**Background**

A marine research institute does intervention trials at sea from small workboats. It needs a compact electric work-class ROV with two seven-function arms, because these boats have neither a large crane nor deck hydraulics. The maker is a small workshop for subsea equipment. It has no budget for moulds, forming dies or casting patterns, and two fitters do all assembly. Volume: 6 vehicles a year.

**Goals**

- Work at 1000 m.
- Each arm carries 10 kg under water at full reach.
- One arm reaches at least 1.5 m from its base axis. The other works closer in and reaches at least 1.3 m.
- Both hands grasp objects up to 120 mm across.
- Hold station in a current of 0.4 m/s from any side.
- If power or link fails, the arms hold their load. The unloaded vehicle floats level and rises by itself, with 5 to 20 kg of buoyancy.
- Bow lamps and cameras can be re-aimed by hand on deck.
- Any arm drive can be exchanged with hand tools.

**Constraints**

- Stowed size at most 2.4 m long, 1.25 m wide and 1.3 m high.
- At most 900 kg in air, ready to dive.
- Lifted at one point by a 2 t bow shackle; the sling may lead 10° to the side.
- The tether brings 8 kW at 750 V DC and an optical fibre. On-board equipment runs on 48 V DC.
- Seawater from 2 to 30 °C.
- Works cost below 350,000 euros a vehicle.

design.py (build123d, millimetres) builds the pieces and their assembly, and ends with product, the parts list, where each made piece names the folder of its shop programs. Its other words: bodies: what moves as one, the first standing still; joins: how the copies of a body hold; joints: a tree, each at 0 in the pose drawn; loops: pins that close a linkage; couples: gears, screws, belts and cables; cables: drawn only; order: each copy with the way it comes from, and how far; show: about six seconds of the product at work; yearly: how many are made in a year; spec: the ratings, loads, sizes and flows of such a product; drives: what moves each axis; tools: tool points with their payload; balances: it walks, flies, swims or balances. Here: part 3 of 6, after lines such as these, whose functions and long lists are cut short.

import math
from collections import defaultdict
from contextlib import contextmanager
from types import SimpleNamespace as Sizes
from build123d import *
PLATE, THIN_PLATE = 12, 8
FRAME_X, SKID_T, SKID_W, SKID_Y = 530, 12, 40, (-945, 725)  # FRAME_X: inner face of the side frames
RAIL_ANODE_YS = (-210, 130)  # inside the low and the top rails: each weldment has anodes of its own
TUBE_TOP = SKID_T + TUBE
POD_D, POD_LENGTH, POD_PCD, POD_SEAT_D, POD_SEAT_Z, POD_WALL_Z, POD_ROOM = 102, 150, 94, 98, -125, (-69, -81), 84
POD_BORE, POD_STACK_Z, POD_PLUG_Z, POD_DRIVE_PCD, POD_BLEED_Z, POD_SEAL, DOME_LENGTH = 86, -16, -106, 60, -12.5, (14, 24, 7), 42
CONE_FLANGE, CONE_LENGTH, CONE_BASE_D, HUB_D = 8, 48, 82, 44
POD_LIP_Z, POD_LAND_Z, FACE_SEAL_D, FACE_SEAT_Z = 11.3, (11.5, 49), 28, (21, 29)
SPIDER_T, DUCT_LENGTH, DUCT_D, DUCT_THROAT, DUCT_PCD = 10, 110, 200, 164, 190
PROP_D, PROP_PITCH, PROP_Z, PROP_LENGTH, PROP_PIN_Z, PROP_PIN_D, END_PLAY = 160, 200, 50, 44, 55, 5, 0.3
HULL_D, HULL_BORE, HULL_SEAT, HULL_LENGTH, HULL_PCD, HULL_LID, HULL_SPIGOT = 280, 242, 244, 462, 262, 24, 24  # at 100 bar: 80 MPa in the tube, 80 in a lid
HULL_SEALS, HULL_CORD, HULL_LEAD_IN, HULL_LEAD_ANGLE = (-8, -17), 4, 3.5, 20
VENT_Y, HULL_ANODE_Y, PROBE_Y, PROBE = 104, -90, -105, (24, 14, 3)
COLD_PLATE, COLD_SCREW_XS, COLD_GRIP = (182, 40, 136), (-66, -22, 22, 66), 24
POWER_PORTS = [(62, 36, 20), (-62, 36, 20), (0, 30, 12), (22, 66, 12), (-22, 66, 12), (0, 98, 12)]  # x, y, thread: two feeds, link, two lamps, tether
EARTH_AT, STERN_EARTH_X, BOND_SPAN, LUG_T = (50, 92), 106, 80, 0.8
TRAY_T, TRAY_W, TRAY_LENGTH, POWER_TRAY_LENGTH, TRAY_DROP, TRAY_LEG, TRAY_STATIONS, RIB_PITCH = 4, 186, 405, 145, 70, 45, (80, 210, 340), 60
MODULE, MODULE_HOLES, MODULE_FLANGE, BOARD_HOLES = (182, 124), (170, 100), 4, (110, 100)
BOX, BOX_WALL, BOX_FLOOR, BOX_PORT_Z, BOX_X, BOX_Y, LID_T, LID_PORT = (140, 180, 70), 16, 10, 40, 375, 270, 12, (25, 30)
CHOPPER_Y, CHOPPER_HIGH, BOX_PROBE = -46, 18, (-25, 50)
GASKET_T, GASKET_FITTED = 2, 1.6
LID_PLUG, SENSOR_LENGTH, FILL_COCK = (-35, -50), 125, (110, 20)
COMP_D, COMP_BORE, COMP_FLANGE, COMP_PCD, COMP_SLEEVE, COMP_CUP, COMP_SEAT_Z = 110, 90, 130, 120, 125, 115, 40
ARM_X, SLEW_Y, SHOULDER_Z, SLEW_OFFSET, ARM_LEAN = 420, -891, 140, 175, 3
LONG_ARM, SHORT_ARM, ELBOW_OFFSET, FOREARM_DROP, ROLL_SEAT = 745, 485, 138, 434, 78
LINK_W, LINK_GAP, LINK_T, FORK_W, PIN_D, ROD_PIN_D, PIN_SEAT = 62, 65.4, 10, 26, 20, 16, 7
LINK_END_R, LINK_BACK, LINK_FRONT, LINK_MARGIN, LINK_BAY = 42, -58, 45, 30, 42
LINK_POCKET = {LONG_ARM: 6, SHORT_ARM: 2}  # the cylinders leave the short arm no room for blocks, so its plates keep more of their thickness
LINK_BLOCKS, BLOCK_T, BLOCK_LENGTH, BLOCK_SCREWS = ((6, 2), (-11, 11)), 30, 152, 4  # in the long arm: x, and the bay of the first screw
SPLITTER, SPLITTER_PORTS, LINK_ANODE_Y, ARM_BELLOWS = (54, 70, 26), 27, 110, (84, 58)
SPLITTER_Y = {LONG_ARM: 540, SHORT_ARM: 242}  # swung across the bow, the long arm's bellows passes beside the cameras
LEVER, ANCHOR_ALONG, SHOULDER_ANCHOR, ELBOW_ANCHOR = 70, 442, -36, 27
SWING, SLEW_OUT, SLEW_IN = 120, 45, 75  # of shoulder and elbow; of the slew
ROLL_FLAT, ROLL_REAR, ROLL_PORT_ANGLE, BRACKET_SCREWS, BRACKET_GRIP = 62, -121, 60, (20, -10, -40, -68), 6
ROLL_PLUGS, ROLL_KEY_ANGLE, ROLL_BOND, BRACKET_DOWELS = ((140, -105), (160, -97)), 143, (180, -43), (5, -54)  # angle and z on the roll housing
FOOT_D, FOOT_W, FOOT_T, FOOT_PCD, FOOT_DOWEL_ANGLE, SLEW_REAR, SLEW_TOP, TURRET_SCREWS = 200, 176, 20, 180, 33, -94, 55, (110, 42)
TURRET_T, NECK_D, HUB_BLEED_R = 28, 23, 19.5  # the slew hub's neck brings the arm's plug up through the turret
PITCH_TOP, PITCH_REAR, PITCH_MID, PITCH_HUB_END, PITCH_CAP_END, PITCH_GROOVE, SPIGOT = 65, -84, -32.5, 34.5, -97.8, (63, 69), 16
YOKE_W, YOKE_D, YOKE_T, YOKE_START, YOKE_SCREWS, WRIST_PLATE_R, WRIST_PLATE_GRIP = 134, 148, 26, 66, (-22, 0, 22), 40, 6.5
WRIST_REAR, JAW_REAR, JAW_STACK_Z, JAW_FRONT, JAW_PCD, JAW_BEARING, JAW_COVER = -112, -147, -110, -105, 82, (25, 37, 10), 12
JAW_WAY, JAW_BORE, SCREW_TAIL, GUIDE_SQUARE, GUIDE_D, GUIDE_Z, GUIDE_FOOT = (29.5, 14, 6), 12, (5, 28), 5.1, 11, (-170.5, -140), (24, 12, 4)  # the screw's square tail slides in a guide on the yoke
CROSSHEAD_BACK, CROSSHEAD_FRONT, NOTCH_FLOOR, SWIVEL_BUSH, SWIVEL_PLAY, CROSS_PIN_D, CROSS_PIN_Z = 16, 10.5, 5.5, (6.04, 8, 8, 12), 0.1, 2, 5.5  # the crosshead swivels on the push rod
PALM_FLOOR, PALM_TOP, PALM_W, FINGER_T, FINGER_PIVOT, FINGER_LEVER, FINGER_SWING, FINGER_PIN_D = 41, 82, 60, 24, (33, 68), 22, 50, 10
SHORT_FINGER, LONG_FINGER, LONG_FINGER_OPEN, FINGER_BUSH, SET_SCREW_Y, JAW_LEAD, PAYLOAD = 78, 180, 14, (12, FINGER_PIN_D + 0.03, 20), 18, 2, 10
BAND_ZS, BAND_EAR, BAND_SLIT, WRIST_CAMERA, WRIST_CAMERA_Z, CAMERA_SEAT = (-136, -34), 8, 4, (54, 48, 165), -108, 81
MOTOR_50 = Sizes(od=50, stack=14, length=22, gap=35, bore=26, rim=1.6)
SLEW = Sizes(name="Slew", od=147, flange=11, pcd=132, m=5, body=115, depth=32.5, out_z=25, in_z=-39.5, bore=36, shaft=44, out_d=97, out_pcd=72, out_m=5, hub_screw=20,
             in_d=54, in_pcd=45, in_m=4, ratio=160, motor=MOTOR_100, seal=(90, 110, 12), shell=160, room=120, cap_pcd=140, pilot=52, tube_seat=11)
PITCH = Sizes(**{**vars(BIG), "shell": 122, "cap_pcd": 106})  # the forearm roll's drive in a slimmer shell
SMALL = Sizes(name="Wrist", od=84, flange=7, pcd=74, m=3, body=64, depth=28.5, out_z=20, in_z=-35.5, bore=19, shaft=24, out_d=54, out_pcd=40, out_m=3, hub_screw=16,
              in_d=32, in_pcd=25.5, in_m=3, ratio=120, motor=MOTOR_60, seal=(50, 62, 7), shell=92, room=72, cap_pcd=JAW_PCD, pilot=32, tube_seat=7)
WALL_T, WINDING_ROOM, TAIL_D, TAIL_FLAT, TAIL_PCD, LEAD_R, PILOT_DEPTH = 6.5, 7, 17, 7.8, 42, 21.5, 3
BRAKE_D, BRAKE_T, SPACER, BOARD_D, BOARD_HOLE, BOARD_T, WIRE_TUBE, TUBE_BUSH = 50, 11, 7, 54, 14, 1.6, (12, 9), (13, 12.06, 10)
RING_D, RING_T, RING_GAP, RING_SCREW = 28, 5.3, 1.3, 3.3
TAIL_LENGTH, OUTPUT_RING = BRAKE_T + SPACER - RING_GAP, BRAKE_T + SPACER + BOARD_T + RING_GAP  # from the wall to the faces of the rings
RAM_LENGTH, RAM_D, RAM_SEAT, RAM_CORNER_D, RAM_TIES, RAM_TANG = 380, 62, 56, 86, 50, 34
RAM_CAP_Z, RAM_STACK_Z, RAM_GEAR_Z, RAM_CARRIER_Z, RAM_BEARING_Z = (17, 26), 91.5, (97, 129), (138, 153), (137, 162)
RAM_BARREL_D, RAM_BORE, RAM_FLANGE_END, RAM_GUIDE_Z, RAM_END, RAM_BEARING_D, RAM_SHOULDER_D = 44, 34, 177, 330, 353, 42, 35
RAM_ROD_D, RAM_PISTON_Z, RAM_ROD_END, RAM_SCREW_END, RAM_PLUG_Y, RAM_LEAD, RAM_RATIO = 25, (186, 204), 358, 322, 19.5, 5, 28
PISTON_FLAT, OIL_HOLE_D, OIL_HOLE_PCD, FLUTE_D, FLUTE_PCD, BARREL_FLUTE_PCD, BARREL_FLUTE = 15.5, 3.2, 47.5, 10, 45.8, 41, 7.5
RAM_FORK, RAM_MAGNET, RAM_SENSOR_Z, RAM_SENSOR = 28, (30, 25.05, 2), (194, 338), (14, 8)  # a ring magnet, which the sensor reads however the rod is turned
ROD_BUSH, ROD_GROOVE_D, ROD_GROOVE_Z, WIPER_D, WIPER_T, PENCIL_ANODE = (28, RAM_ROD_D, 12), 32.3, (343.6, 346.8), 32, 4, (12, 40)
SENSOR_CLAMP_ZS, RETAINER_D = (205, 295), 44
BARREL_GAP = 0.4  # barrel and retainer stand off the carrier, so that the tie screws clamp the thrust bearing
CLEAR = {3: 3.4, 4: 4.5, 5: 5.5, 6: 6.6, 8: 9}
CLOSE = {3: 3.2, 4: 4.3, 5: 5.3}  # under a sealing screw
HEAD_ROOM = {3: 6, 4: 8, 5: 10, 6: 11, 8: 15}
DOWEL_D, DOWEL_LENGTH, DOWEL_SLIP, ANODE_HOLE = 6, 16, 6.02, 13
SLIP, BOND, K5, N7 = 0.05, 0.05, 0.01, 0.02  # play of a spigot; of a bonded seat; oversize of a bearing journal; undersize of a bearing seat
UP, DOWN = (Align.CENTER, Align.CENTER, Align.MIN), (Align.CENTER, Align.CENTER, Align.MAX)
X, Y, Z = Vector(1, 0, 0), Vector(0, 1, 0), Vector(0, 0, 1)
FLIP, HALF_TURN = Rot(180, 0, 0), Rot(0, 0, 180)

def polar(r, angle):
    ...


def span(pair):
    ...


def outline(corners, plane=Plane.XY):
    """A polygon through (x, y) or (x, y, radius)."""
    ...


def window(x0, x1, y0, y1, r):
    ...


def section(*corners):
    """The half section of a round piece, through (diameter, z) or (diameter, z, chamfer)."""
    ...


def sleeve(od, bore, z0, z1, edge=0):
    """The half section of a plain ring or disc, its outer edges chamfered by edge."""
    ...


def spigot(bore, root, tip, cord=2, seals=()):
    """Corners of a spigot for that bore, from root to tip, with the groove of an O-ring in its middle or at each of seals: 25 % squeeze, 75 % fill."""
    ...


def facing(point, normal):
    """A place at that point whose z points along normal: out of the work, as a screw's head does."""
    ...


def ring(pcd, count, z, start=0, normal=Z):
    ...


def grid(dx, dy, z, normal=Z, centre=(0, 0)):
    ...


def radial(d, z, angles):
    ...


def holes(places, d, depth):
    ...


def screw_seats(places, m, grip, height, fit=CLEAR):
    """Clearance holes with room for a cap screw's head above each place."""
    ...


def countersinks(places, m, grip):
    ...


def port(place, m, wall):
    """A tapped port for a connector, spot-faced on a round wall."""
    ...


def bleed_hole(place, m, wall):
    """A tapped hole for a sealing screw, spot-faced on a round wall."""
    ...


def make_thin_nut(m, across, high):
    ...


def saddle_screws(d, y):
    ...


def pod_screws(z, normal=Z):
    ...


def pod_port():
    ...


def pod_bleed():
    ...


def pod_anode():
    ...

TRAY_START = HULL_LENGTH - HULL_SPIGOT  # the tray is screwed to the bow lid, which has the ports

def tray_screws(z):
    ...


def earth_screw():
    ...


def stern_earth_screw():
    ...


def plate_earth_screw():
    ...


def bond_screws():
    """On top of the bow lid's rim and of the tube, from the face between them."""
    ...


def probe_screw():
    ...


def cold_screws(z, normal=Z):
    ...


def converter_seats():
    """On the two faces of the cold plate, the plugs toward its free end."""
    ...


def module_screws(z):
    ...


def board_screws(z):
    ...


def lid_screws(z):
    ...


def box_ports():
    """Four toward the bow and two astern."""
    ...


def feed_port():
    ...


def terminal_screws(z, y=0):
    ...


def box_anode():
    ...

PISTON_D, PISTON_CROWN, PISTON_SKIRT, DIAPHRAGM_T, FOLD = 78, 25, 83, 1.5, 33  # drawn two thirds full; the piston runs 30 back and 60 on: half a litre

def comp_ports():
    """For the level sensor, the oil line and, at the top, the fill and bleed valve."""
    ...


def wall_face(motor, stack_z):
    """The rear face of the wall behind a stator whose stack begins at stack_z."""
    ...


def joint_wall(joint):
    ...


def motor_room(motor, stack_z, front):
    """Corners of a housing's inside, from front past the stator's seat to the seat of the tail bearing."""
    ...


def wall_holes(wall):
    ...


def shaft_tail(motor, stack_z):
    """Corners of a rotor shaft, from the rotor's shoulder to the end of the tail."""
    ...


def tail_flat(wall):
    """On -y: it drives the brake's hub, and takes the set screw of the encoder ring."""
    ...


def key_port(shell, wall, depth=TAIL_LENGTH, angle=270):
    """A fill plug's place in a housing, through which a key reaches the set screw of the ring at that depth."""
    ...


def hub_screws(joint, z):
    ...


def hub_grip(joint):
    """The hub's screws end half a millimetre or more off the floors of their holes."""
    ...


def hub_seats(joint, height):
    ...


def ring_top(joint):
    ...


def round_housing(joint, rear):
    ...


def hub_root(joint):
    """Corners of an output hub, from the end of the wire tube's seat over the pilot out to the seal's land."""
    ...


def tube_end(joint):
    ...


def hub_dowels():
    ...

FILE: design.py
def make_pitch_hub():
    with BuildPart() as hub:
        revolve(section(*hub_root(PITCH), (PITCH.seal[0], PITCH_HUB_END), (0, PITCH_HUB_END), (0, tube_end(PITCH))), Axis.Z)
        holes(hub_screws(PITCH, PITCH_HUB_END), CLOSE[4], PITCH_HUB_END)
    return hub.part


def wrist_plate_screws(z, normal=Z):
    return [facing((-YOKE_START - YOKE_T / 2, y, z), normal) for y in YOKE_SCREWS]


def make_wrist_plate(driven):
    """One of the two plates from the pitch axis, z, to the yoke on -x."""
    end = -YOKE_START - YOKE_T
    with BuildPart() as plate:
        with BuildSketch():
            Circle(WRIST_PLATE_R)
            add(outline([(0, WRIST_PLATE_R), (end, 32, 5), (end, -32, 5), (0, -WRIST_PLATE_R)]))
        extrude(amount=THIN_PLATE)
        holes(wrist_plate_screws(THIN_PLATE), CLEAR[8], THIN_PLATE)
        if driven:
            screw_seats(hub_screws(PITCH, WRIST_PLATE_GRIP), 4, WRIST_PLATE_GRIP, THIN_PLATE, CLOSE)
            revolve(sleeve(*PITCH_GROOVE[::-1], 0, 1.5), Axis.Z, mode=Mode.SUBTRACT)  # for the O-ring round the hub's screws
        else:
            holes([Pos(0, 0, THIN_PLATE)], 23, THIN_PLATE)
    return plate.part


# ======== Wrist and jaw: z toward the fingers, z = 0 the seat of the roll reducer

YOKE_REAR = JAW_REAR - YOKE_T
YOKE_FLOOR = YOKE_REAR + 5
JAW_WALL = wall_face(MOTOR_50, JAW_STACK_Z)


def wrist_screws(z):
    return ring(JAW_PCD, 4, z, 45, -Z)


def yoke_ports():
    """For the hose, and for a fill plug."""
    return radial(SMALL.shell, JAW_REAR - 11, [90, 270])


def wrist_plugs():
    wall = joint_wall(SMALL)
    return [key_port(SMALL.shell, wall), key_port(SMALL.shell, wall, OUTPUT_RING, 180)]


def wrist_anode():
    return radial(SMALL.shell, joint_wall(SMALL) + WALL_T, [180])[0]


def make_yoke():
    with BuildPart() as yoke:
        revolve(section((0, YOKE_REAR), (YOKE_D, YOKE_REAR), (YOKE_D, JAW_REAR), *spigot(SMALL.room, JAW_REAR, JAW_REAR + 7), (65, JAW_REAR + 7), (65, YOKE_FLOOR), (0, YOKE_FLOOR)), Axis.Z)
        Box(YOKE_W, SMALL.shell, 400, mode=Mode.INTERSECT)
        screw_seats(wrist_screws(YOKE_REAR + 10), 5, YOKE_T - 10, 10)
        holes([facing((side * YOKE_W / 2, y, JAW_REAR - YOKE_T / 2), (side, 0, 0)) for side in (-1, 1) for y in YOKE_SCREWS], 8, 17)
        for place, m in zip(yoke_ports(), (12, 8)):
            holes([place], m, 18)
        with BuildSketch(Plane.XY.offset(GUIDE_Z[0])):  # keys the screw's guide
            SlotOverall(GUIDE_FOOT[0] + 2 * BOND, GUIDE_FOOT[1] + 2 * BOND)
        extrude(amount=GUIDE_FOOT[2], mode=Mode.SUBTRACT)
    return yoke.part


def cover_screws(z):
    return ring(60, 3, z, 60)


def jaw_way():
    """Oil and the roll drive's lead pass the jaw's motor here, and so does that lead's plug, 8.9 x 5."""
    r, length, width = JAW_WAY
    with BuildSketch(Plane.XY.offset(JAW_FRONT)) as way:
        with Locations((r, 0)):
            SlotOverall(length, width, rotation=90)
    return way.sketch


def make_jaw_housing():
    with BuildPart() as housing:
        revolve(section(*motor_room(MOTOR_50, JAW_STACK_Z, JAW_FRONT), (SMALL.room, JAW_WALL), (SMALL.room, JAW_REAR, 0.8), (SMALL.shell, JAW_REAR, 0.5), (SMALL.shell, WRIST_REAR, 0.5),
                        *spigot(SMALL.room, WRIST_REAR, JAW_FRONT)), Axis.Z)
        wall_holes(JAW_WALL)
        holes(wrist_screws(JAW_REAR), CLEAR[5], WRIST_REAR - JAW_REAR)
        holes(cover_screws(JAW_FRONT), 3, 11)
        extrude(jaw_way(), JAW_WALL - JAW_FRONT, mode=Mode.SUBTRACT)
    return housing.part


def make_jaw_cover():
    """It carries the ball nut's bearing, and with it the pull of the grip."""
    seat, lip, top = JAW_BEARING[1] - N7, JAW_FRONT + JAW_BEARING[2], JAW_FRONT + JAW_COVER
    with BuildPart() as cover:
        revolve(section((seat, JAW_FRONT, 0.4), (70, JAW_FRONT, 0.5), (70, top, 0.5), (34, top), (34, lip), (seat, lip)), Axis.Z)
        countersinks(cover_screws(top), 3, JAW_COVER)
        r, length, width = JAW_WAY
        extrude(Pos(0, 0, JAW_FRONT) * window(r - width / 2, 2 * r, -length / 2, length / 2, width / 2), JAW_COVER, mode=Mode.SUBTRACT)
    return cover.part


JAW_NUT_Z = (JAW_FRONT - 12, JAW_FRONT + JAW_BEARING[2])


def make_jaw_shaft():
    with BuildPart() as shaft:
        revolve(section((JAW_BORE, JAW_NUT_Z[0]), (18 + BOND, JAW_NUT_Z[0]), (18 + BOND, JAW_NUT_Z[1], 0.4), (25 + K5, JAW_NUT_Z[1], 0.5), (25 + K5, JAW_FRONT), (28, JAW_FRONT), (28, JAW_STACK_Z + 2),
                        *shaft_tail(MOTOR_50, JAW_STACK_Z), (JAW_BORE, JAW_WALL - TAIL_LENGTH)), Axis.Z)
        tail_flat(JAW_WALL)
    return shaft.part


def make_wrist_housing():
    with BuildPart() as housing:
        round_housing(SMALL, WRIST_REAR)
        holes(wrist_screws(WRIST_REAR), 5, 14)
        holes([wrist_anode()], 6, ANODE_HOLE)
        for place in wrist_plugs():
            port(place, 8, 12)
    return housing.part


def finger_pins(y):
    return [facing((side * FINGER_PIVOT[0], y, FINGER_PIVOT[1]), Y) for side in (-1, 1)]


def finger_set_screws(z):
    return [Pos(side * FINGER_PIVOT[0], SET_SCREW_Y, z) for side in (-1, 1)]


ROD_SEAL_Z = tube_end(SMALL)


def make_palm():
    """The wrist's output hub, with two cheeks for the fingers; the push rod passes an O-ring in front of the wire tube."""
    under = ring_top(SMALL) + 1
    with BuildPart() as palm:
        revolve(section(*hub_root(SMALL), (SMALL.seal[0], under), (SMALL.shell, under, 1), (SMALL.shell, PALM_TOP, 6), (8.2, PALM_TOP), (8.2, ROD_SEAL_Z + 2.8), (11, ROD_SEAL_Z + 2.8), (11, ROD_SEAL_Z)), Axis.Z)
        with Locations((0, 0, PALM_FLOOR)):
            Box(2 * SMALL.shell, FINGER_T + 0.2, PALM_TOP, align=UP, mode=Mode.SUBTRACT)
            with Locations(*[(0, side * (PALM_W / 2 + 15), 0) for side in (-1, 1)]):
                Box(2 * SMALL.shell, 30, PALM_TOP, align=UP, mode=Mode.SUBTRACT)
        hub_seats(SMALL, PALM_TOP)
        holes(finger_pins(PALM_W / 2), FINGER_PIN_D, PALM_W)
        holes(finger_set_screws(PALM_TOP), 4, PALM_TOP - FINGER_PIVOT[1])
    return palm.part


def nose_at(opening):
    """The centre of a finger's nose, from its pin: x outward, y toward the tip."""
    return polar(FINGER_LEVER, 180 + FINGER_SWING / 2 - opening)


def make_finger(length):
    """Drawn shut. The round nose of its lever lies in the crosshead's notch; a heavy load hangs by its handle in the hook behind the pad."""
    grip, knee, nose = 0.2 - FINGER_PIVOT[0], length - 45, nose_at(0)
    with BuildPart() as finger:
        with BuildSketch() as plan:
            Circle(11)
            add(outline([(11, 0), (13, knee + 2, 25), (grip + 11, length, 4), (grip, length, 1), (grip, length - 34, 2), (-12, knee, 10), (-9, 0)]))
            with Locations(Rot(0, 0, FINGER_SWING / 2)):
                Polygon((0, 8), (-FINGER_LEVER, 1), (-FINGER_LEVER, -1), (0, -8), align=None)
            with Locations(nose):
                Circle(5)
            hollow = [v for v in plan.vertices() if -11 < v.X < -2 and abs(math.hypot(v.X, v.Y) - 11) < 0.01 or abs(math.hypot(v.X - nose[0], v.Y - nose[1]) - 5) < 0.01 and v.X > nose[0] and v.Y != nose[1]]
            fillet(hollow, 3.2)
            with Locations(*[(grip - 1.5, length - 8 - 9 * k) for k in range(3)]):  # grooves that bite
                Circle(3.2, mode=Mode.SUBTRACT)
        extrude(amount=FINGER_T / 2, both=True)
        holes([Pos(0, 0, FINGER_T / 2)], FINGER_BUSH[0], FINGER_T)
    return finger.part


def make_crosshead():
    """It turns with the hand, between the flanges of two bushes on the push rod; z = 0 is the middle of its notches."""
    side = [(14, -CROSSHEAD_BACK), (14, -5.05), (NOTCH_FLOOR, -5.05), (NOTCH_FLOOR, 5.05), (14, 5.05), (14, CROSSHEAD_FRONT)]
    with BuildPart() as crosshead:
        extrude(outline(side + [(-x, z) for x, z in side[::-1]], Plane.XZ), FINGER_T / 2, both=True)
        holes([Pos(0, 0, CROSSHEAD_FRONT)], SWIVEL_BUSH[1], CROSSHEAD_BACK + CROSSHEAD_FRONT)
    return crosshead.part


ROD_BACK, ROD_FRONT = JAW_NUT_Z[1] + 3, FINGER_PIVOT[1] + nose_at(0)[1] - CROSSHEAD_BACK - 1  # the push rod's shoulders, with the jaw shut
ROD_NUT_Z = ROD_FRONT + CROSSHEAD_BACK + CROSSHEAD_FRONT + 2 + SWIVEL_PLAY


def cross_pin():
    """Through push rod and ball screw, drilled together: the swivel's drag can't undo their thread."""
    return facing((0, 4, ROD_BACK + CROSS_PIN_Z), Y)


def make_push_rod():
    with BuildPart() as rod:
        revolve(section((0, ROD_BACK), (8, ROD_BACK, 0.5), (8, ROD_FRONT, 0.3), (6, ROD_FRONT), (6, ROD_NUT_Z - 2), (4.7, ROD_NUT_Z - 2), (4.7, ROD_NUT_Z), (6, ROD_NUT_Z),
                        (6, ROD_NUT_Z + 11, 0.6), (0, ROD_NUT_Z + 11)), Axis.Z)
        holes([facing((0, 0, ROD_BACK), -Z)], 5, 12)
        holes([cross_pin()], CROSS_PIN_D, 8)
    return rod.part


def make_flange_nut():
    """ISO 4161 M6, with a plain face."""
    hexagon = make_thin_nut(6, 10, 6)
    with BuildPart() as nut:
        add(hexagon)
        revolve(section((6, 0), (14.2, 0), (14.2, 1.1), (9, 2.2), (6, 2.2)), Axis.Z)
    return nut.part


def make_jaw_screw():
    with BuildPart() as screw:
        revolve(section((0, ROD_BACK - 47), (8, ROD_BACK - 47, 0.3), (8, ROD_BACK), (5, ROD_BACK), (5, ROD_BACK + 8, 0.5), (0, ROD_BACK + 8)), Axis.Z)
        with Locations((0, 0, ROD_BACK - 47)):
            Box(SCREW_TAIL[0], *SCREW_TAIL, align=DOWN)
        holes([cross_pin()], CROSS_PIN_D, 8)
    return screw.part


def make_screw_guide():
    """It reaches from the yoke into the jaw's shaft and keeps the screw from turning, so a braked grip stays as it is while the hand rolls."""
    with BuildPart() as guide:
        with BuildSketch(Plane.XY.offset(GUIDE_Z[0])):
            SlotOverall(*GUIDE_FOOT[:2])
        extrude(amount=GUIDE_FOOT[2])
        revolve(section((0, GUIDE_Z[0]), (GUIDE_D, GUIDE_Z[0]), (GUIDE_D, GUIDE_Z[1], 0.5), (0, GUIDE_Z[1])), Axis.Z)
        with BuildSketch(Plane.XY.offset(GUIDE_Z[0])):
            Rectangle(GUIDE_SQUARE, GUIDE_SQUARE)
        extrude(amount=span(GUIDE_Z), mode=Mode.SUBTRACT)
    return guide.part


def band_screw(depth=0):
    return facing((BAND_EAR + BAND_SLIT / 2 - depth, -SMALL.shell / 2 - 12, 0), X)


def make_camera_band():
    """A slit collar round the wrist, with a pad on +y for the camera."""
    r = SMALL.shell / 2
    with BuildPart() as band:
        with BuildSketch():
            Circle(r + 6)
            Rectangle(30, CAMERA_SEAT, align=(Align.CENTER, Align.MIN))
            Rectangle(2 * BAND_EAR + BAND_SLIT, r + 18, align=(Align.CENTER, Align.MAX))
            Circle(r, mode=Mode.SUBTRACT)
            Rectangle(BAND_SLIT, 2 * r, align=(Align.CENTER, Align.MAX), mode=Mode.SUBTRACT)
        extrude(amount=PLATE / 2, both=True)
        holes([band_screw()], CLEAR[4], BAND_EAR)
        holes([band_screw(BAND_EAR + BAND_SLIT)], 4, BAND_EAR)
        holes([facing((0, CAMERA_SEAT, 0), Y)], 5, 11)
    return band.part


def wrist_camera_screws():
    return [facing((0, CAMERA_SEAT + 9, z), Y) for z in BAND_ZS]


def make_wrist_camera():
    wide, high, long = WRIST_CAMERA
    with BuildPart() as camera:
        with Locations((0, CAMERA_SEAT + high / 2, WRIST_CAMERA_Z)):
            Box(wide, high, long)
            chamfer(camera.edges().filter_by(Axis.Z), 10)
            with Locations((0, 0, long / 2)):
                Cylinder(19, 14, align=UP)
            with Locations((0, 0, -long / 2)):
                Cylinder(7, 16, align=DOWN)
        screw_seats(wrist_camera_screws(), 5, 9, high)
    return camera.part


# ======== Electric cylinders

RAM_WALL = wall_face(MOTOR_50, RAM_STACK_Z)


def tie_screws(z):
    return grid(RAM_TIES, RAM_TIES, z, -Z)


def ram_port():
    return facing((0, RAM_PLUG_Y, RAM_CAP_Z[0]), -Z)


def ram_bleed():
    """Over the set screw of the encoder ring."""
    return radial(RAM_D - 0.4, RAM_WALL - TAIL_LENGTH + RING_SCREW, [90])[0]


def ram_anode():
    """In the free end of a tie screw's thread, on the side away from the other cylinder."""
    return Pos(-RAM_TIES / 2, RAM_TIES / 2, RAM_FLANGE_END)


def make_ram_cap():
    back, front = RAM_CAP_Z
    with BuildPart() as cap:
        revolve(section((0, -RAM_TANG / 2), (RAM_CORNER_D, -RAM_TANG / 2), (RAM_CORNER_D, front), *spigot(RAM_SEAT, front, front + 7), (0, front + 7)), Axis.Z)
        with BuildSketch(Plane.YZ):
            Circle(RAM_TANG / 2)
            Rectangle(RAM_TANG, back, align=(Align.CENTER, Align.MIN))
            with Locations((0, back)):
                Rectangle(RAM_D, front, align=(Align.CENTER, Align.MIN))
        extrude(amount=RAM_D / 2, both=True, mode=Mode.INTERSECT)
        with Locations((0, 0, back)):  # room for a socket spanner on the connector
            Box(RAM_FORK, RAM_D, RAM_D, align=DOWN, mode=Mode.SUBTRACT)
        holes([facing((RAM_D / 2, 0, 0), X)], 23, RAM_D)
        holes(tie_screws(back), CLEAR[6], front - back)
        holes([ram_port()], 12, front - back + 7)
    return cap.part


def make_ram_housing():
    with BuildPart() as housing:
        revolve(section((RAM_SEAT, RAM_CARRIER_Z[0], 0.6), (RAM_SEAT, RAM_GEAR_Z[1] - 0.3), (52 + BOND, RAM_GEAR_Z[1] - 0.3), (52 + BOND, RAM_GEAR_Z[0]), *motor_room(MOTOR_50, RAM_STACK_Z, RAM_GEAR_Z[0]),
                        (RAM_SEAT, RAM_WALL), (RAM_SEAT, RAM_CAP_Z[1], 0.6), (RAM_D, RAM_CAP_Z[1], 0.3), (RAM_D, RAM_CARRIER_Z[0], 0.3)), Axis.Z)
        wall_holes(RAM_WALL)
        holes(ring(FLUTE_PCD, 2, RAM_GEAR_Z[1]), FLUTE_D, span(RAM_GEAR_Z) + 2)
        bleed_hole(ram_bleed(), 3, 4)
    return housing.part


def make_ram_shaft():
    with BuildPart() as shaft:
        revolve(section((0, RAM_GEAR_Z[0] + 9), (8 - BOND, RAM_GEAR_Z[0] + 9, 0.5), (8 - BOND, RAM_GEAR_Z[0] - 1), (29, RAM_GEAR_Z[0] - 1), (29, RAM_STACK_Z + 2), *shaft_tail(MOTOR_50, RAM_STACK_Z), (0, RAM_WALL - TAIL_LENGTH)), Axis.Z)
        tail_flat(RAM_WALL)
    return shaft.part


def make_gearbox_case():
    back, front = RAM_GEAR_Z
    with BuildPart() as case:
        revolve(section((14.2, back), (52, back, 0.5), (52, front, 0.5), (24.1, front), (24.1, back + 14), (14.2, back + 14)), Axis.Z)
    return case.part


def make_gearbox_output():
    back, front = RAM_GEAR_Z
    with BuildPart() as output:
        revolve(section((0, back + 14.1), (24, back + 14.1), (24, front), (10, front), (10, front - 12), (0, front - 12)), Axis.Z)
        with Locations((4, 0, front)):  # drives the flat of the screw
            Box(2, 8, 12, align=(Align.MIN, Align.CENTER, Align.MAX))
    return output.part


def make_gearbox_input():
    back = RAM_GEAR_Z[0]
    with BuildPart() as sun:
        revolve(section((8, back), (14, back), (14, back + 13.6), (0, back + 13.6), (0, back + 10), (8, back + 10)), Axis.Z)
    return sun.part


def make_ram_carrier():
    (back, front), nose = RAM_CARRIER_Z, RAM_BEARING_Z[1] - BARREL_GAP
    with BuildPart() as carrier:
        revolve(section((RAM_D, back, 0.3), *spigot(RAM_SEAT, back, back - 7), (RAM_SHOULDER_D, back - 7), (RAM_SHOULDER_D, RAM_BEARING_Z[0]), (RAM_BEARING_D, RAM_BEARING_Z[0]), (RAM_BEARING_D, nose, 0.4),
                        *spigot(RAM_SEAT, front, front + 7)[::-1], (RAM_D, front, 0.3)), Axis.Z)
        holes(ring(OIL_HOLE_PCD, 4, nose), OIL_HOLE_D, nose - back + 7)
    return carrier.part


def make_ram_retainer():
    with BuildPart() as retainer:
        revolve(sleeve(RETAINER_D, RAM_SHOULDER_D, 0, 3), Axis.Z)
    return retainer.part


def make_ram_barrel():
    back, floor, bush, (near, far) = RAM_CARRIER_Z[1] + BARREL_GAP, RAM_BEARING_Z[1] + 3, ROD_BUSH[0], ROD_GROOVE_Z
    with BuildPart() as barrel:
        revolve(section((RAM_SEAT, back, 0.6), (RAM_CORNER_D, back), (RAM_CORNER_D, RAM_FLANGE_END), (RAM_BARREL_D, RAM_FLANGE_END), (RAM_BARREL_D, RAM_END, 3.5), (WIPER_D, RAM_END, 0.4), (WIPER_D, RAM_END - WIPER_T),
                        (bush, RAM_END - WIPER_T, 0.4), (bush, far), (ROD_GROOVE_D, far), (ROD_GROOVE_D, near), (bush, near), (bush, RAM_GUIDE_Z),
                        (RAM_BORE, RAM_GUIDE_Z), (RAM_BORE, floor), (RETAINER_D + 0.3, floor), (RETAINER_D + 0.3, floor - 1.5, 0.4), (RAM_SEAT, floor - 1.5)), Axis.Z)
        holes(ring(BARREL_FLUTE_PCD, 2, RAM_BEARING_Z[1], 0, -Z), FLUTE_D, BARREL_FLUTE)
        Box(RAM_D, RAM_D, 2 * RAM_LENGTH, mode=Mode.INTERSECT)
        holes(tie_screws(back), 6, RAM_FLANGE_END - back)
    return barrel.part


def make_ram_rod():
    back, front = RAM_PISTON_Z
    with BuildPart() as rod:
        revolve(section((0, back), (RAM_BORE - 0.3, back, 0.8), (RAM_BORE - 0.3, front, 0.8), (RAM_ROD_D - 0.04, front), (RAM_ROD_D - 0.04, RAM_ROD_END, 1), (0, RAM_ROD_END)), Axis.Z)
        holes([facing((0, 0, back), -Z)], 24, 15)
        holes([facing((0, 0, back), -Z)], 17, RAM_SCREW_END + 2 - back)
        holes([Pos(0, 0, RAM_ROD_END)], 16, 26)
        with Locations((0, PISTON_FLAT, back)):
            Box(RAM_BORE, 3, front - back, align=(Align.CENTER, Align.MIN, Align.MIN), mode=Mode.SUBTRACT)
        holes(radial(RAM_ROD_D, front + 4.5, [90]), 3, 6)  # lets the oil out of the hollow rod
    return rod.part

def make_ram_screw():
    back, front = RAM_BEARING_Z
    with BuildPart() as screw:
        revolve(section((0, RAM_GEAR_Z[1] - 11), (10.02, RAM_GEAR_Z[1] - 11, 0.5), (10.02, back - 7), (12, back - 7), (12, front), (16, front), (16, RAM_SCREW_END, 0.8), (0, RAM_SCREW_END)), Axis.Z)
        with Locations((4, 0, back - 7)):
            Box(2, 8, 20, align=(Align.MIN, Align.CENTER, Align.MAX), mode=Mode.SUBTRACT)
    return screw.part


def make_ram_nut():
    face = RAM_PISTON_Z[0]
    with BuildPart() as nut:
        revolve(section((16.2, face - 22), (30, face - 22, 0.8), (30, face), (24, face), (24, face + 10, 0.8), (16.2, face + 10)), Axis.Z)
    return nut.part


def make_stroke_sensor():
    """It lies on +y of the barrel, and reads the piston's magnet through the wall."""
    with BuildPart() as sensor:
        with BuildSketch(Plane.XY.offset(RAM_SENSOR_Z[0])):
            Rectangle(RAM_SENSOR[0], RAM_BARREL_D / 2 + RAM_SENSOR[1], align=(Align.CENTER, Align.MIN))
            Circle(RAM_BARREL_D / 2, mode=Mode.SUBTRACT)
        extrude(amount=span(RAM_SENSOR_Z))
    return sensor.part


def make_sensor_clamp():
    with BuildPart() as band:
        with BuildSketch():
            for strip, mode in ((0.7, Mode.ADD), (0, Mode.SUBTRACT)):
                Circle(RAM_BARREL_D / 2 + strip, mode=mode)
                Rectangle(RAM_SENSOR[0] + 2 * strip, RAM_BARREL_D / 2 + RAM_SENSOR[1] + strip, align=(Align.CENTER, Align.MIN), mode=mode)
        extrude(amount=4.5, both=True)
    return band.part


def make_rod_eye():
    """Its pin lies along x."""
    neck = RAM_ROD_END - RAM_LENGTH
    with BuildPart() as eye:
        with Locations(Rot(0, 90, 0)):
            Cylinder(18, 20)
            Cylinder(12, FORK_W - 0.4)
        revolve(section((0, neck - 18), (16, neck - 18, 1), (16, neck), (22, neck), (19, -12), (0, -12)), Axis.Z)
        holes([facing((FORK_W, 0, 0), X)], ROD_PIN_D + 0.04, 2 * FORK_W)
    return eye.part


def make_rod_seal():
    """Double-acting: it holds the oil in and the sea out. z = 0 is its middle."""
    lip, back, half = RAM_ROD_D - 0.6, ROD_GROOVE_D + 0.6, span(ROD_GROOVE_Z) / 2 - 0.15
    with BuildPart() as seal:
        revolve(section((lip, 0.3), (lip + 2.4, half), (back - 2.4, half), (back, 0.3), (back, -0.3), (back - 2.4, -half), (lip + 2.4, -half), (lip, -0.3)), Axis.Z)
    return seal.part


def make_rod_wiper():
    with BuildPart() as wiper:
        revolve(section((RAM_ROD_D + 2, 0), (WIPER_D, 0, 0.3), (WIPER_D, WIPER_T), (RAM_ROD_D + 3.5, WIPER_T), (RAM_ROD_D + 1, WIPER_T + 2), (RAM_ROD_D - 0.04, WIPER_T + 2), (RAM_ROD_D + 2, WIPER_T - 1)), Axis.Z)
    return wiper.part


# ======== Links: drawn in the side view, x forward and y up the stowed arm

SHOULDER_LUG = polar(LEVER, 90 + ARM_LEAN + 90 - SWING / 2)  # from the shoulder pin, on the turret
ELBOW_LUG = polar(LEVER, -SWING / 2)  # from the elbow pin, on the bracket
SLEW_Z = TUBE_TOP + PLATE + FOOT_T - SLEW_REAR
TURRET_SEAT = SLEW_Z + SLEW_TOP - SHOULDER_Z


def turret_screws(y):
    return [facing((-SLEW_OFFSET + i * TURRET_SCREWS[0] / 2, y, j * TURRET_SCREWS[1] / 2), Y) for i in (-1, 1) for j in (-1, 1)]


def rod_set_screw(lug, height):
    """In one cheek, on the side of the rod's pin that lies away from the pivot; height is taken from the pin's axis."""
    way = math.copysign(1, lug[1]) * Y
    return facing(Vector(*lug, LINK_W / 2 - 5) + height * way, way)


def fork(lug):
    """Bores for the pivot's bushes and for the rod's pin, and the hole of the pin's set screw."""
    holes([Pos(0, 0, LINK_W / 2)], 23, LINK_W)
    holes([Pos(*lug, LINK_W / 2)], ROD_PIN_D, LINK_W)
    holes([rod_set_screw(lug, 30)], 4, 30)


def make_turret():
    back, throat, top = -SLEW_OFFSET - 72, -SLEW_OFFSET + SLEW.shell / 2 + 4, TURRET_SEAT + TURRET_T
    with BuildPart() as turret:
        extrude(outline([(back, TURRET_SEAT), (throat, TURRET_SEAT, 5.5), (throat, 20, 25), (-14, -26, 24), (26, -26, 22), (26, 4, 24), (-26, 80, 16), (-60, 82, 12), (-74, top, 12), (back, top, 8)]), LINK_W / 2, both=True)
        with Locations((-60, 0, 0)):
            Box(100, 300, FORK_W, align=(Align.MIN, Align.CENTER, Align.CENTER), mode=Mode.SUBTRACT)
        fork(SHOULDER_LUG)
        screw_seats(turret_screws(top - 10), 8, TURRET_T - 10, 10)
        holes([facing((-SLEW_OFFSET, top, 0), Y)], NECK_D + 1, TURRET_T)
        holes([facing((-SLEW_OFFSET - HUB_BLEED_R, top, 0), Y)], HEAD_ROOM[4] + 1, TURRET_T)
        holes([facing((place.position.X - SLEW_OFFSET, top, 0), Y) for place in hub_dowels()], DOWEL_SLIP, TURRET_T)
    return turret.part


BRACKET_FOOT = ELBOW_OFFSET - ROLL_FLAT


def bracket_screws():
    return [facing((BRACKET_FOOT - BRACKET_GRIP, w, 0), -X) for w in BRACKET_SCREWS]


def make_elbow_bracket():
    with BuildPart() as bracket:
        extrude(outline([(BRACKET_FOOT, 32), (-26, 26, 24), (-26, -10, 24), (22, -82, 18), (BRACKET_FOOT, -82)]), LINK_W / 2, both=True)
        with Locations((BRACKET_FOOT - 13.5, 0, 0)):
            Box(100, 300, FORK_W, align=(Align.MAX, Align.CENTER, Align.CENTER), mode=Mode.SUBTRACT)
        fork(ELBOW_LUG)
        screw_seats(bracket_screws(), 8, BRACKET_GRIP, 9)
        holes([facing((BRACKET_FOOT, w, 0), X) for w in BRACKET_DOWELS], DOWEL_SLIP, DOWEL_LENGTH)
    return bracket.part


def link_pins(length):
    """The four pins of an upper arm: shoulder, elbow, and the anchors of their cylinders."""
    return [(0, 0), (0, length), (SHOULDER_ANCHOR, ANCHOR_ALONG), (ELBOW_ANCHOR, length - ANCHOR_ALONG)]


def splitter_screws(length, z):
    return [Pos(LINK_BACK + 9, SPLITTER_Y[length] + side * 25, z) for side in (-1, 1)]


def link_anode(z):
    return Pos(LINK_BACK + 9, LINK_ANODE_Y, z)


def link_bays(length):
    """How many bays the ribs divide a plate into, and their pitch."""
    bays = int((length - 2 * LINK_MARGIN) / LINK_BAY)
    return bays, (length - 2 * LINK_MARGIN) / bays


def link_blocks(length):
    return [Pos(x, LINK_MARGIN + (bay + (BLOCK_SCREWS - 1) / 2) * link_bays(length)[1], 0) for x, bay in LINK_BLOCKS if length == LONG_ARM]


def block_screws(z, normal=Z):
    """One in the floor of each pocket."""
    return [facing((0, (k - (BLOCK_SCREWS - 1) / 2) * link_bays(LONG_ARM)[1], z), normal) for k in range(BLOCK_SCREWS)]


def make_link_block():
    """Two tie the plates of the long arm together, beside the barrels: the slew's rated torque then twists it 1 degree."""
    with BuildPart() as block:
        Box(BLOCK_T, BLOCK_LENGTH, LINK_GAP)
        holes(block_screws(LINK_GAP / 2) + block_screws(-LINK_GAP / 2, -Z), 8, 22)
    return block.part


def make_link_plate(length, side):
    """A side plate of the upper arm, ribbed on its outer face; its inner face is z = 0."""
    pins, (bays, pitch), edges = link_pins(length), link_bays(length), (LINK_BACK + 17, LINK_FRONT - 8)
    with BuildPart() as plate:
        with BuildSketch():
            add(outline([(LINK_BACK, 70, 60), (-LINK_END_R, -LINK_END_R, 38), (LINK_FRONT, -LINK_END_R, 40), (LINK_FRONT, length + LINK_END_R, 40), (-LINK_END_R, length + LINK_END_R, 38), (LINK_BACK, length - 30, 60)]))
        extrude(amount=LINK_T)
        with BuildSketch(Plane.XY.offset(LINK_T)):
            for k in range(1, bays):
                base, tip, y = edges[k % 2], edges[1 - k % 2], LINK_MARGIN + k * pitch
                pocket = outline([(base, y - pitch + 7, 6), (base, y + pitch - 7, 6), (tip + math.copysign(6, base), y, 6)])
                if all(pocket.distance_to((*at, 0)) > PIN_D / 2 + 5 for at in pins):
                    add(pocket)
        extrude(amount=-LINK_POCKET[length], mode=Mode.SUBTRACT)
        for at in pins:
            holes([facing((*at, 0), -Z)], PIN_D, PIN_SEAT)
            holes([Pos(*at, LINK_T)], CLEAR[8], LINK_T)
        for block in link_blocks(length):
            holes([block * place for place in block_screws(LINK_T)], CLEAR[8], LINK_T)
        if side > 0:
            holes(splitter_screws(length, LINK_T), 5, LINK_T)
            holes([link_anode(LINK_T)], 6, LINK_T)
        else:
            mirror(about=Plane.XY, mode=Mode.REPLACE)
    return plate.part


def make_link_pin():
    """As a cylinder's anchor it bends with 106 MPa at the 14 kN peak, and with 165 of its 205 when the brake slips; its seats then bear 56 and 88."""
    half = LINK_GAP / 2 + PIN_SEAT
    with BuildPart() as pin:
        revolve(sleeve(PIN_D - 0.04, 0, -half, half, 0.8), Axis.Z)
        holes([Pos(0, 0, half), facing((0, 0, -half), -Z)], 8, 22)
    return pin.part


def splitter_ports():
    return [facing((side * SPLITTER_PORTS / 2, end * SPLITTER[1] / 2, SPLITTER[2] / 2), end * Y) for end in (-1, 1) for side in (-1, 1)]


def make_splitter():
    """Block for the arm's oil-filled hoses; their leads branch in its chamber, which is open to the bellows on top."""
    with BuildPart() as splitter:
        Box(*SPLITTER, align=UP)
        fillet(splitter.edges().filter_by(Axis.Z), 2)
        holes(splitter_ports() + [Pos(0, 0, SPLITTER[2])], 12, 13)
        holes(splitter_ports()[:2], 10, SPLITTER[1])
        with Locations((0, 0, 4)):
            Cylinder(17, 13, align=UP, mode=Mode.SUBTRACT)
        screw_seats([Pos(0, side * 25, 8) for side in (-1, 1)], 5, 8, SPLITTER[2])
    return splitter.part


def make_arm_bellows():
    """It takes up the oil of both cylinders, 0.12 l, so that none has to pass the slew joint."""
    d, high = ARM_BELLOWS
    with BuildPart() as bellows:
        revolve(section((8, -12), (12, -12, 0.5), (12, 0), (24, 0), (24, 6), (d, 6, 3), (d, high, 6), (0, high), (0, 10), (8, 10)), Axis.Z)
    return bellows.part


# ======== Placing: where each copy stands, on which body, and the way it comes in

PLACES, BODIES = defaultdict(list), defaultdict(list, frame=[])
JOINS, JOINTS, LOOPS, COUPLES, DRIVES, TOOLS, CABLES, GROUPS = [], [], [], [], [], [], [], []
STEPS = [[]]  # the steps of the product, and of the groups that are being built aside
ORIGIN = Location()


def numbers(vector):
    return [round(c, 9) + 0.0 for c in Vector(vector)]


def point(place, x=0, y=0, z=0):
    return (place * Pos(x, y, z)).position


def heading(place, way=Z):
    return point(place, *way) - place.position


def lay(name, place, body):
    PLACES[name].append(place)
    BODIES[body].append(f"{name}-{len(PLACES[name])}")
    return BODIES[body][-1]


def step(labels, way, travel):
    STEPS[-1].append({"put": labels, "from": numbers(way), "travel": travel})


def detour(*moves):
    """The last step takes these straight moves, from its place outward."""
    STEPS[-1][-1] = {"put": STEPS[-1][-1]["put"], "path": [numbers(move) for move in moves]}


def join(label, **joins):
    for kind, others in joins.items():
        JOINS.extend([label, other, kind] for other in ([others] if isinstance(others, str) else others))


def put(name, place, body="frame", way=Z, travel=30, **joins):
    """One copy, which comes in from way in its own frame."""
    label = lay(name, place, body)
    step([label], heading(place, way), travel)
    join(label, **joins)
    return label


def put_all(name, at, places, body="frame", travel=30, **joins):
    """Copies at places in the frame at, each coming in along its z; those that come from one side go in together."""
    sides = defaultdict(list)
    for place in places:
        label = lay(name, at * place, body)
        sides[tuple(numbers(heading(at * place)))].append(label)
        join(label, **joins)
    for way, labels in sides.items():
        step(labels, way, travel)
    return [label for labels in sides.values() for label in labels]


def put_unit(parts, place, way=Z, travel=30):
    """The parts of one bought unit, each as (name, body) or (name, body, its place in the unit)."""
    labels = [lay(name, place * (inner[0] if inner else ORIGIN), body) for name, body, *inner in parts]
    step(labels, heading(place, way), travel)
    return labels


def screws(kind, m, length, at, places, body="frame"):
    return put_all(f"{kind} screw M{m}x{length}", at, places, body, length + 2)


def hub_fixing(size, out, body):
    screws("Sealing", size.out_m, size.hub_screw, out, hub_screws(size, size.out_z + hub_grip(size)), body)


def bearing(size, place, housing, shaft, way=Z, travel=30):
    """A ball bearing; housing is the copy and body of its seat, shaft the body of its inner ring."""
    outer, inner = put_unit([(f"Bearing {size} outer ring", housing[1]), (f"Bearing {size} inner ring", shaft)], place, way, travel)
    join(outer, press=housing[0])
    return inner


def o_ring(bore, place, body="frame", way=Z):
    return put(f"O-ring {bore - 3:g}x2", place, body, way, 12)


def plug(m, place, body="frame", name=None):
    """A connector in its port; gives the place where its cable leaves."""
    put(name or f"Connector M{m}", place, body, Z, m + 2)
    return place * Pos(0, 0, 3 * m)


def fill_plugs(at, places, body="frame"):
    put_all("Fill plug", at, places, body, 10)


def anode(place, body="frame"):
    put("Button anode", place, body, Z, 10)


def rail_anodes(side, rail, z):
    put_all("Button anode", ORIGIN, [facing((side * (FRAME_X - rail[0]), y, z), -side * X) for y in RAIL_ANODE_YS], travel=10)


def earth_lug(place):
    """A toothed ring terminal on a bare land, with a screw of its own; gives the place where its wire leaves."""
    put("Earth lug", place)
    screws("Cap", 5, 8, place, [Pos(0, 0, LUG_T)])
    return place * facing((17, 0, 2.6), X)


def leak_probe(place):
    put("Leak probe", place, travel=BOX[2])
    screws("Cap", 4, 8, place, [Pos(0, 0, PROBE[2])])


def dowels(at, places, body, seat):
    """Each is pressed half its length into seat, whose face it stands on."""
    put_all("Dowel", at, [place * Pos(0, 0, -DOWEL_LENGTH / 2) for place in places], body, DOWEL_LENGTH, press=seat)


@contextmanager
def group(name, way, travel):
    """What is put inside is built aside, and then goes in as one."""
    STEPS.append([])
    yield
    GROUPS.append({"group": name, "steps": STEPS.pop()})
    step(["@" + name], way, travel)


def joint(name, on, moves, place, way=Z, kind="hinge", **more):
    JOINTS.append({"name": name, "type": kind, "on": on, "moves": moves, "at": numbers(place.position), "axis": numbers(heading(place, way)), **more})


def drive(name, by, rated, peak, speed, **more):
    DRIVES.append({"joint": name, "by": by, "rated": rated, "peak": peak, "speed": speed, **more})


def couple(follows, leader, ratio, between):
    COUPLES.append({"follows": follows, "drive": leader, "ratio": ratio, "between": between, "unit": True})


def side_view(x):
    """The frame of a plate that is drawn in the side view, its underside at x."""
    return Plane((x, 0, 0), Y, X).location


def upright(at, axis, up=Z):
    """The frame of a saddle or housing: z along axis, y along up."""
    return Plane(at, Vector(up).cross(Vector(axis)), axis).location


SIDES = {"port": 1, "starboard": -1}
ENDS, TAILS = {}, {}  # the places where cables end, and the tails of the arm drives, by name


# ---- Thrusters, housings, boxes and compensators

def thruster(name, at, hand):
    turning = f"{name} propeller"
    tube = put("Thruster tube", at)
    stator = put("Thruster stator", at * Pos(0, 0, POD_STACK_Z), travel=75, glue=tube)
    with group(f"{name} shaft", heading(at), 85):  # the bearings are pressed on by their inner rings; tube and cone are warmed, and drop over them
        shaft = put("Thruster shaft", at, turning)
        rotor = put("Thruster rotor", at * Pos(0, 0, POD_STACK_Z), turning, -Z, 70, glue=shaft)
        rings = [("Bearing 6002 outer ring", "frame"), ("Bearing 6002 inner ring", turning)]
        outers, inners = zip(*[put_unit(rings, at * Pos(0, 0, z), way, 105) for z, way in ((POD_WALL_Z[0] - 9, -Z), (-8, Z), (1, Z))])
    with group(f"{name} cone", heading(at), 105):
        cone = put("Seal cone", at, press=outers[1:])
        put("Shaft seal {}x{}x{}".format(*POD_SEAL), at * Pos(0, 0, POD_LIP_Z), way=-Z, press=cone)
        o_ring(POD_BORE, at * Pos(0, 0, -4), way=-Z)
    seat, head = put_unit([("Face seal seat", "frame", Pos(0, 0, FACE_SEAT_Z[0])), ("Face seal head", turning)], at, travel=75)
    join(seat, press=cone)
    join(shaft, press=[*inners, head])
    join(outers[0], press=tube)
    put("Drive pin", at * facing((-15, 0, PROP_PIN_Z), X), turning, travel=24, press=shaft)
    with group(f"{name} duct", heading(at), 90):
        put("Duct", at * Pos(0, 0, CONE_FLANGE + SPIDER_T))
        put("Spider", at * Pos(0, 0, CONE_FLANGE), way=-Z)
        screws("Cap", 5, 20, at, ring(DUCT_PCD, 4, CONE_FLANGE, 0, -Z))
    screws("Cap", 4, 25, at, pod_screws(CONE_FLANGE + SPIDER_T))
    put("Right propeller" if hand > 0 else "Left propeller", at * Pos(0, 0, PROP_Z), turning, travel=85)
    put("Nose cone", at * Pos(0, 0, PROP_Z + PROP_LENGTH), turning, travel=40)
    screws("Cap", 6, 25, at, [Pos(0, 0, PROP_Z + PROP_LENGTH + 12)], turning)
    put("Thruster drive", at * Pos(0, 0, POD_WALL_Z[1]) * FLIP, travel=95)
    screws("Cap", 3, 12, at, ring(POD_DRIVE_PCD, 2, POD_WALL_Z[1] - 4, 0, -Z))
    ENDS[name] = plug(12, at * pod_port())
    ENDS[name + " pod"] = at
    with group(f"{name} dome", heading(at, -Z), 30):
        put("Thruster dome", at * Pos(0, 0, -POD_LENGTH))
        o_ring(POD_BORE, at * Pos(0, 0, 4 - POD_LENGTH))
    screws("Cap", 4, 16, at, pod_screws(-POD_LENGTH - 8, -Z))
    fill_plugs(at, [Pos(0, 0, -POD_LENGTH - DOME_LENGTH) * FLIP])
    screws("Sealing", 4, 6, at, [pod_bleed()])
    anode(at * pod_anode())
    joint(name, "frame", turning, at * Pos(0, 0, -8))
    drive(name, [stator, rotor], 4.8, 6.7, 9000)


def saddle_cap(d, at):
    put("Hull strap" if d == HULL_D else "Saddle cap", at, way=Y, travel=d / 2 + 6)
    screws("Cap", 6, 30, at, saddle_screws(d, 16))


def hull_seals(lid):
    for z in HULL_SEALS:
        put("O-ring 238x4", lid * Pos(0, 0, z), way=-Z, travel=HULL_SPIGOT)


def hull(name, at, ports, modules):
    put("Hull tube", at)
    stern, bow = at * Rot(0, 180, 0), at * Pos(0, 0, HULL_LENGTH)
    tray = at * Plane((0, -TRAY_DROP, TRAY_START), X, Y).location
    with group(f"{name} bow lid", heading(at), HULL_LENGTH):
        put(f"{name} lid".capitalize(), bow)
        hull_seals(bow)
        leak_probe(bow * probe_screw())
        anode(bow * Pos(0, HULL_ANODE_Y, HULL_LID))
        if ports is POWER_PORTS:
            ENDS["earth"] = earth_lug(bow * earth_screw())
        with group(f"{name} tray", heading(at, -Z), 30):
            sheet = put("Power tray" if ports is POWER_PORTS else "Tray", tray)
            for y in (station + side * RIB_PITCH / 2 for station in TRAY_STATIONS[:len(modules)] for side in (-1, 1)):
                put("Tray rib", at * Pos(0, 0, TRAY_START - y), way=-Y, weld=sheet)
        screws("Cap", 6, 16, bow, tray_screws(-HULL_SPIGOT - TRAY_T))
        for module, y in zip(modules, TRAY_STATIONS):
            seat = tray * Pos(0, y, TRAY_T) * Rot(0, 0, 180)
            if module == "Interface board":
                put_all("Spacer M3x7", seat, board_screws(0))
                put(module, seat * Pos(0, 0, SPACER))
                screws("Cap", 3, 12, seat, board_screws(SPACER + BOARD_T))
            else:
                put(module, seat)
                screws("Cap", 4, 8, seat, module_screws(MODULE_FLANGE))
            ENDS[name, y] = seat
        names = [f"Hull connector M{m}" for x, y, m in ports[:-1]] + ["Tether socket" if ports is POWER_PORTS else "Fibre socket"]
        ENDS[name] = [plug(m, bow * Pos(x, y, HULL_LID), name=connector) for (x, y, m), connector in zip(ports, names)]
    screws("Cap", 8, 40, bow, ring(HULL_PCD, 6, HULL_LID))
    ENDS[f"{name} bond"] = [earth_lug(bow * place) for place in bond_screws()]
    with group(f"{name} stern lid", heading(stern), HULL_SPIGOT + COLD_PLATE[2] + 5):
        put("Hull lid", stern)
        hull_seals(stern)
        put("Relief valve", stern * Pos(0, VENT_Y, HULL_LID), travel=14)
        anode(stern * Pos(0, HULL_ANODE_Y, HULL_LID))
        if ports is POWER_PORTS:
            plate = stern * Pos(0, 0, -HULL_SPIGOT) * FLIP
            ENDS["stern earth"] = earth_lug(stern * stern_earth_screw())
            put("Cold plate", plate)
            screws("Cap", 8, 40, plate, cold_screws(COLD_GRIP))
            ENDS["plate earth"] = earth_lug(plate * plate_earth_screw())
            for seat in converter_seats():
                put("Converter", plate * seat)
                screws("Cap", 4, 16, plate * seat, module_screws(MODULE_FLANGE))
    screws("Cap", 8, 40, stern, ring(HULL_PCD, 6, HULL_LID))
    ENDS[f"{name} tube"] = at


def junction_box(name, at):
    """Gives the port in its lid."""
    top = BOX[2] + GASKET_FITTED + LID_T
    put("Junction box", at)
    put("Terminal block", at * Pos(0, 0, BOX_FLOOR), travel=65)
    put("Brake chopper", at * Pos(0, CHOPPER_Y, BOX_FLOOR), travel=65)
    screws("Cap", 3, 8, at, terminal_screws(BOX_FLOOR + 3) + terminal_screws(BOX_FLOOR + 3, CHOPPER_Y))
    leak_probe(at * Pos(*BOX_PROBE, BOX_FLOOR))
    anode(at * box_anode())
    ENDS[name] = [plug(12, at * place) for place in box_ports()]
    ENDS[name + " feed"] = plug(20, at * feed_port())
    ENDS[name + " floor"] = at * Pos(0, 0, BOX_FLOOR)
    put("Box gasket", at * Pos(0, 0, BOX[2]))
    put("Box lid", at * Pos(0, 0, BOX[2] + GASKET_FITTED))
    screws("Cap", 5, 25, at, lid_screws(top))
    fill_plugs(at, [Pos(*LID_PLUG, top)])
    return at * Pos(*LID_PORT, top)


def compensator(name, at, band, band_zs):
    sensor, line, valve = (at * place for place in comp_ports())
    spring_cup = put("Compensator sleeve", at)
    put("Compensator spring", at * Pos(0, 0, 8 - COMP_SLEEVE), travel=125)
    with group(f"{name} piston", heading(at), 90):
        put("Compensator piston", at)
        put("Compensator diaphragm", at, travel=40)
        put("Clamp disc", at * Pos(0, 0, DIAPHRAGM_T))
        screws("Cap", 6, 20, at, [Pos(0, 0, DIAPHRAGM_T + 3)])
    put("Compensator cup", at)
    screws("Cap", 4, 16, at, ring(COMP_PCD, 6, -8, 0, -Z))
    put("Level sensor", sensor, travel=COMP_CUP)
    ENDS.update({name: plug(12, line), f"{name} valve": plug(12, valve, name="Fill valve"), f"{name} axis": at})
    for z in band_zs:
        put(band, at * Pos(0, 0, z), way=-Z, travel=COMP_SLEEVE + z + 10, clamp=spring_cup)
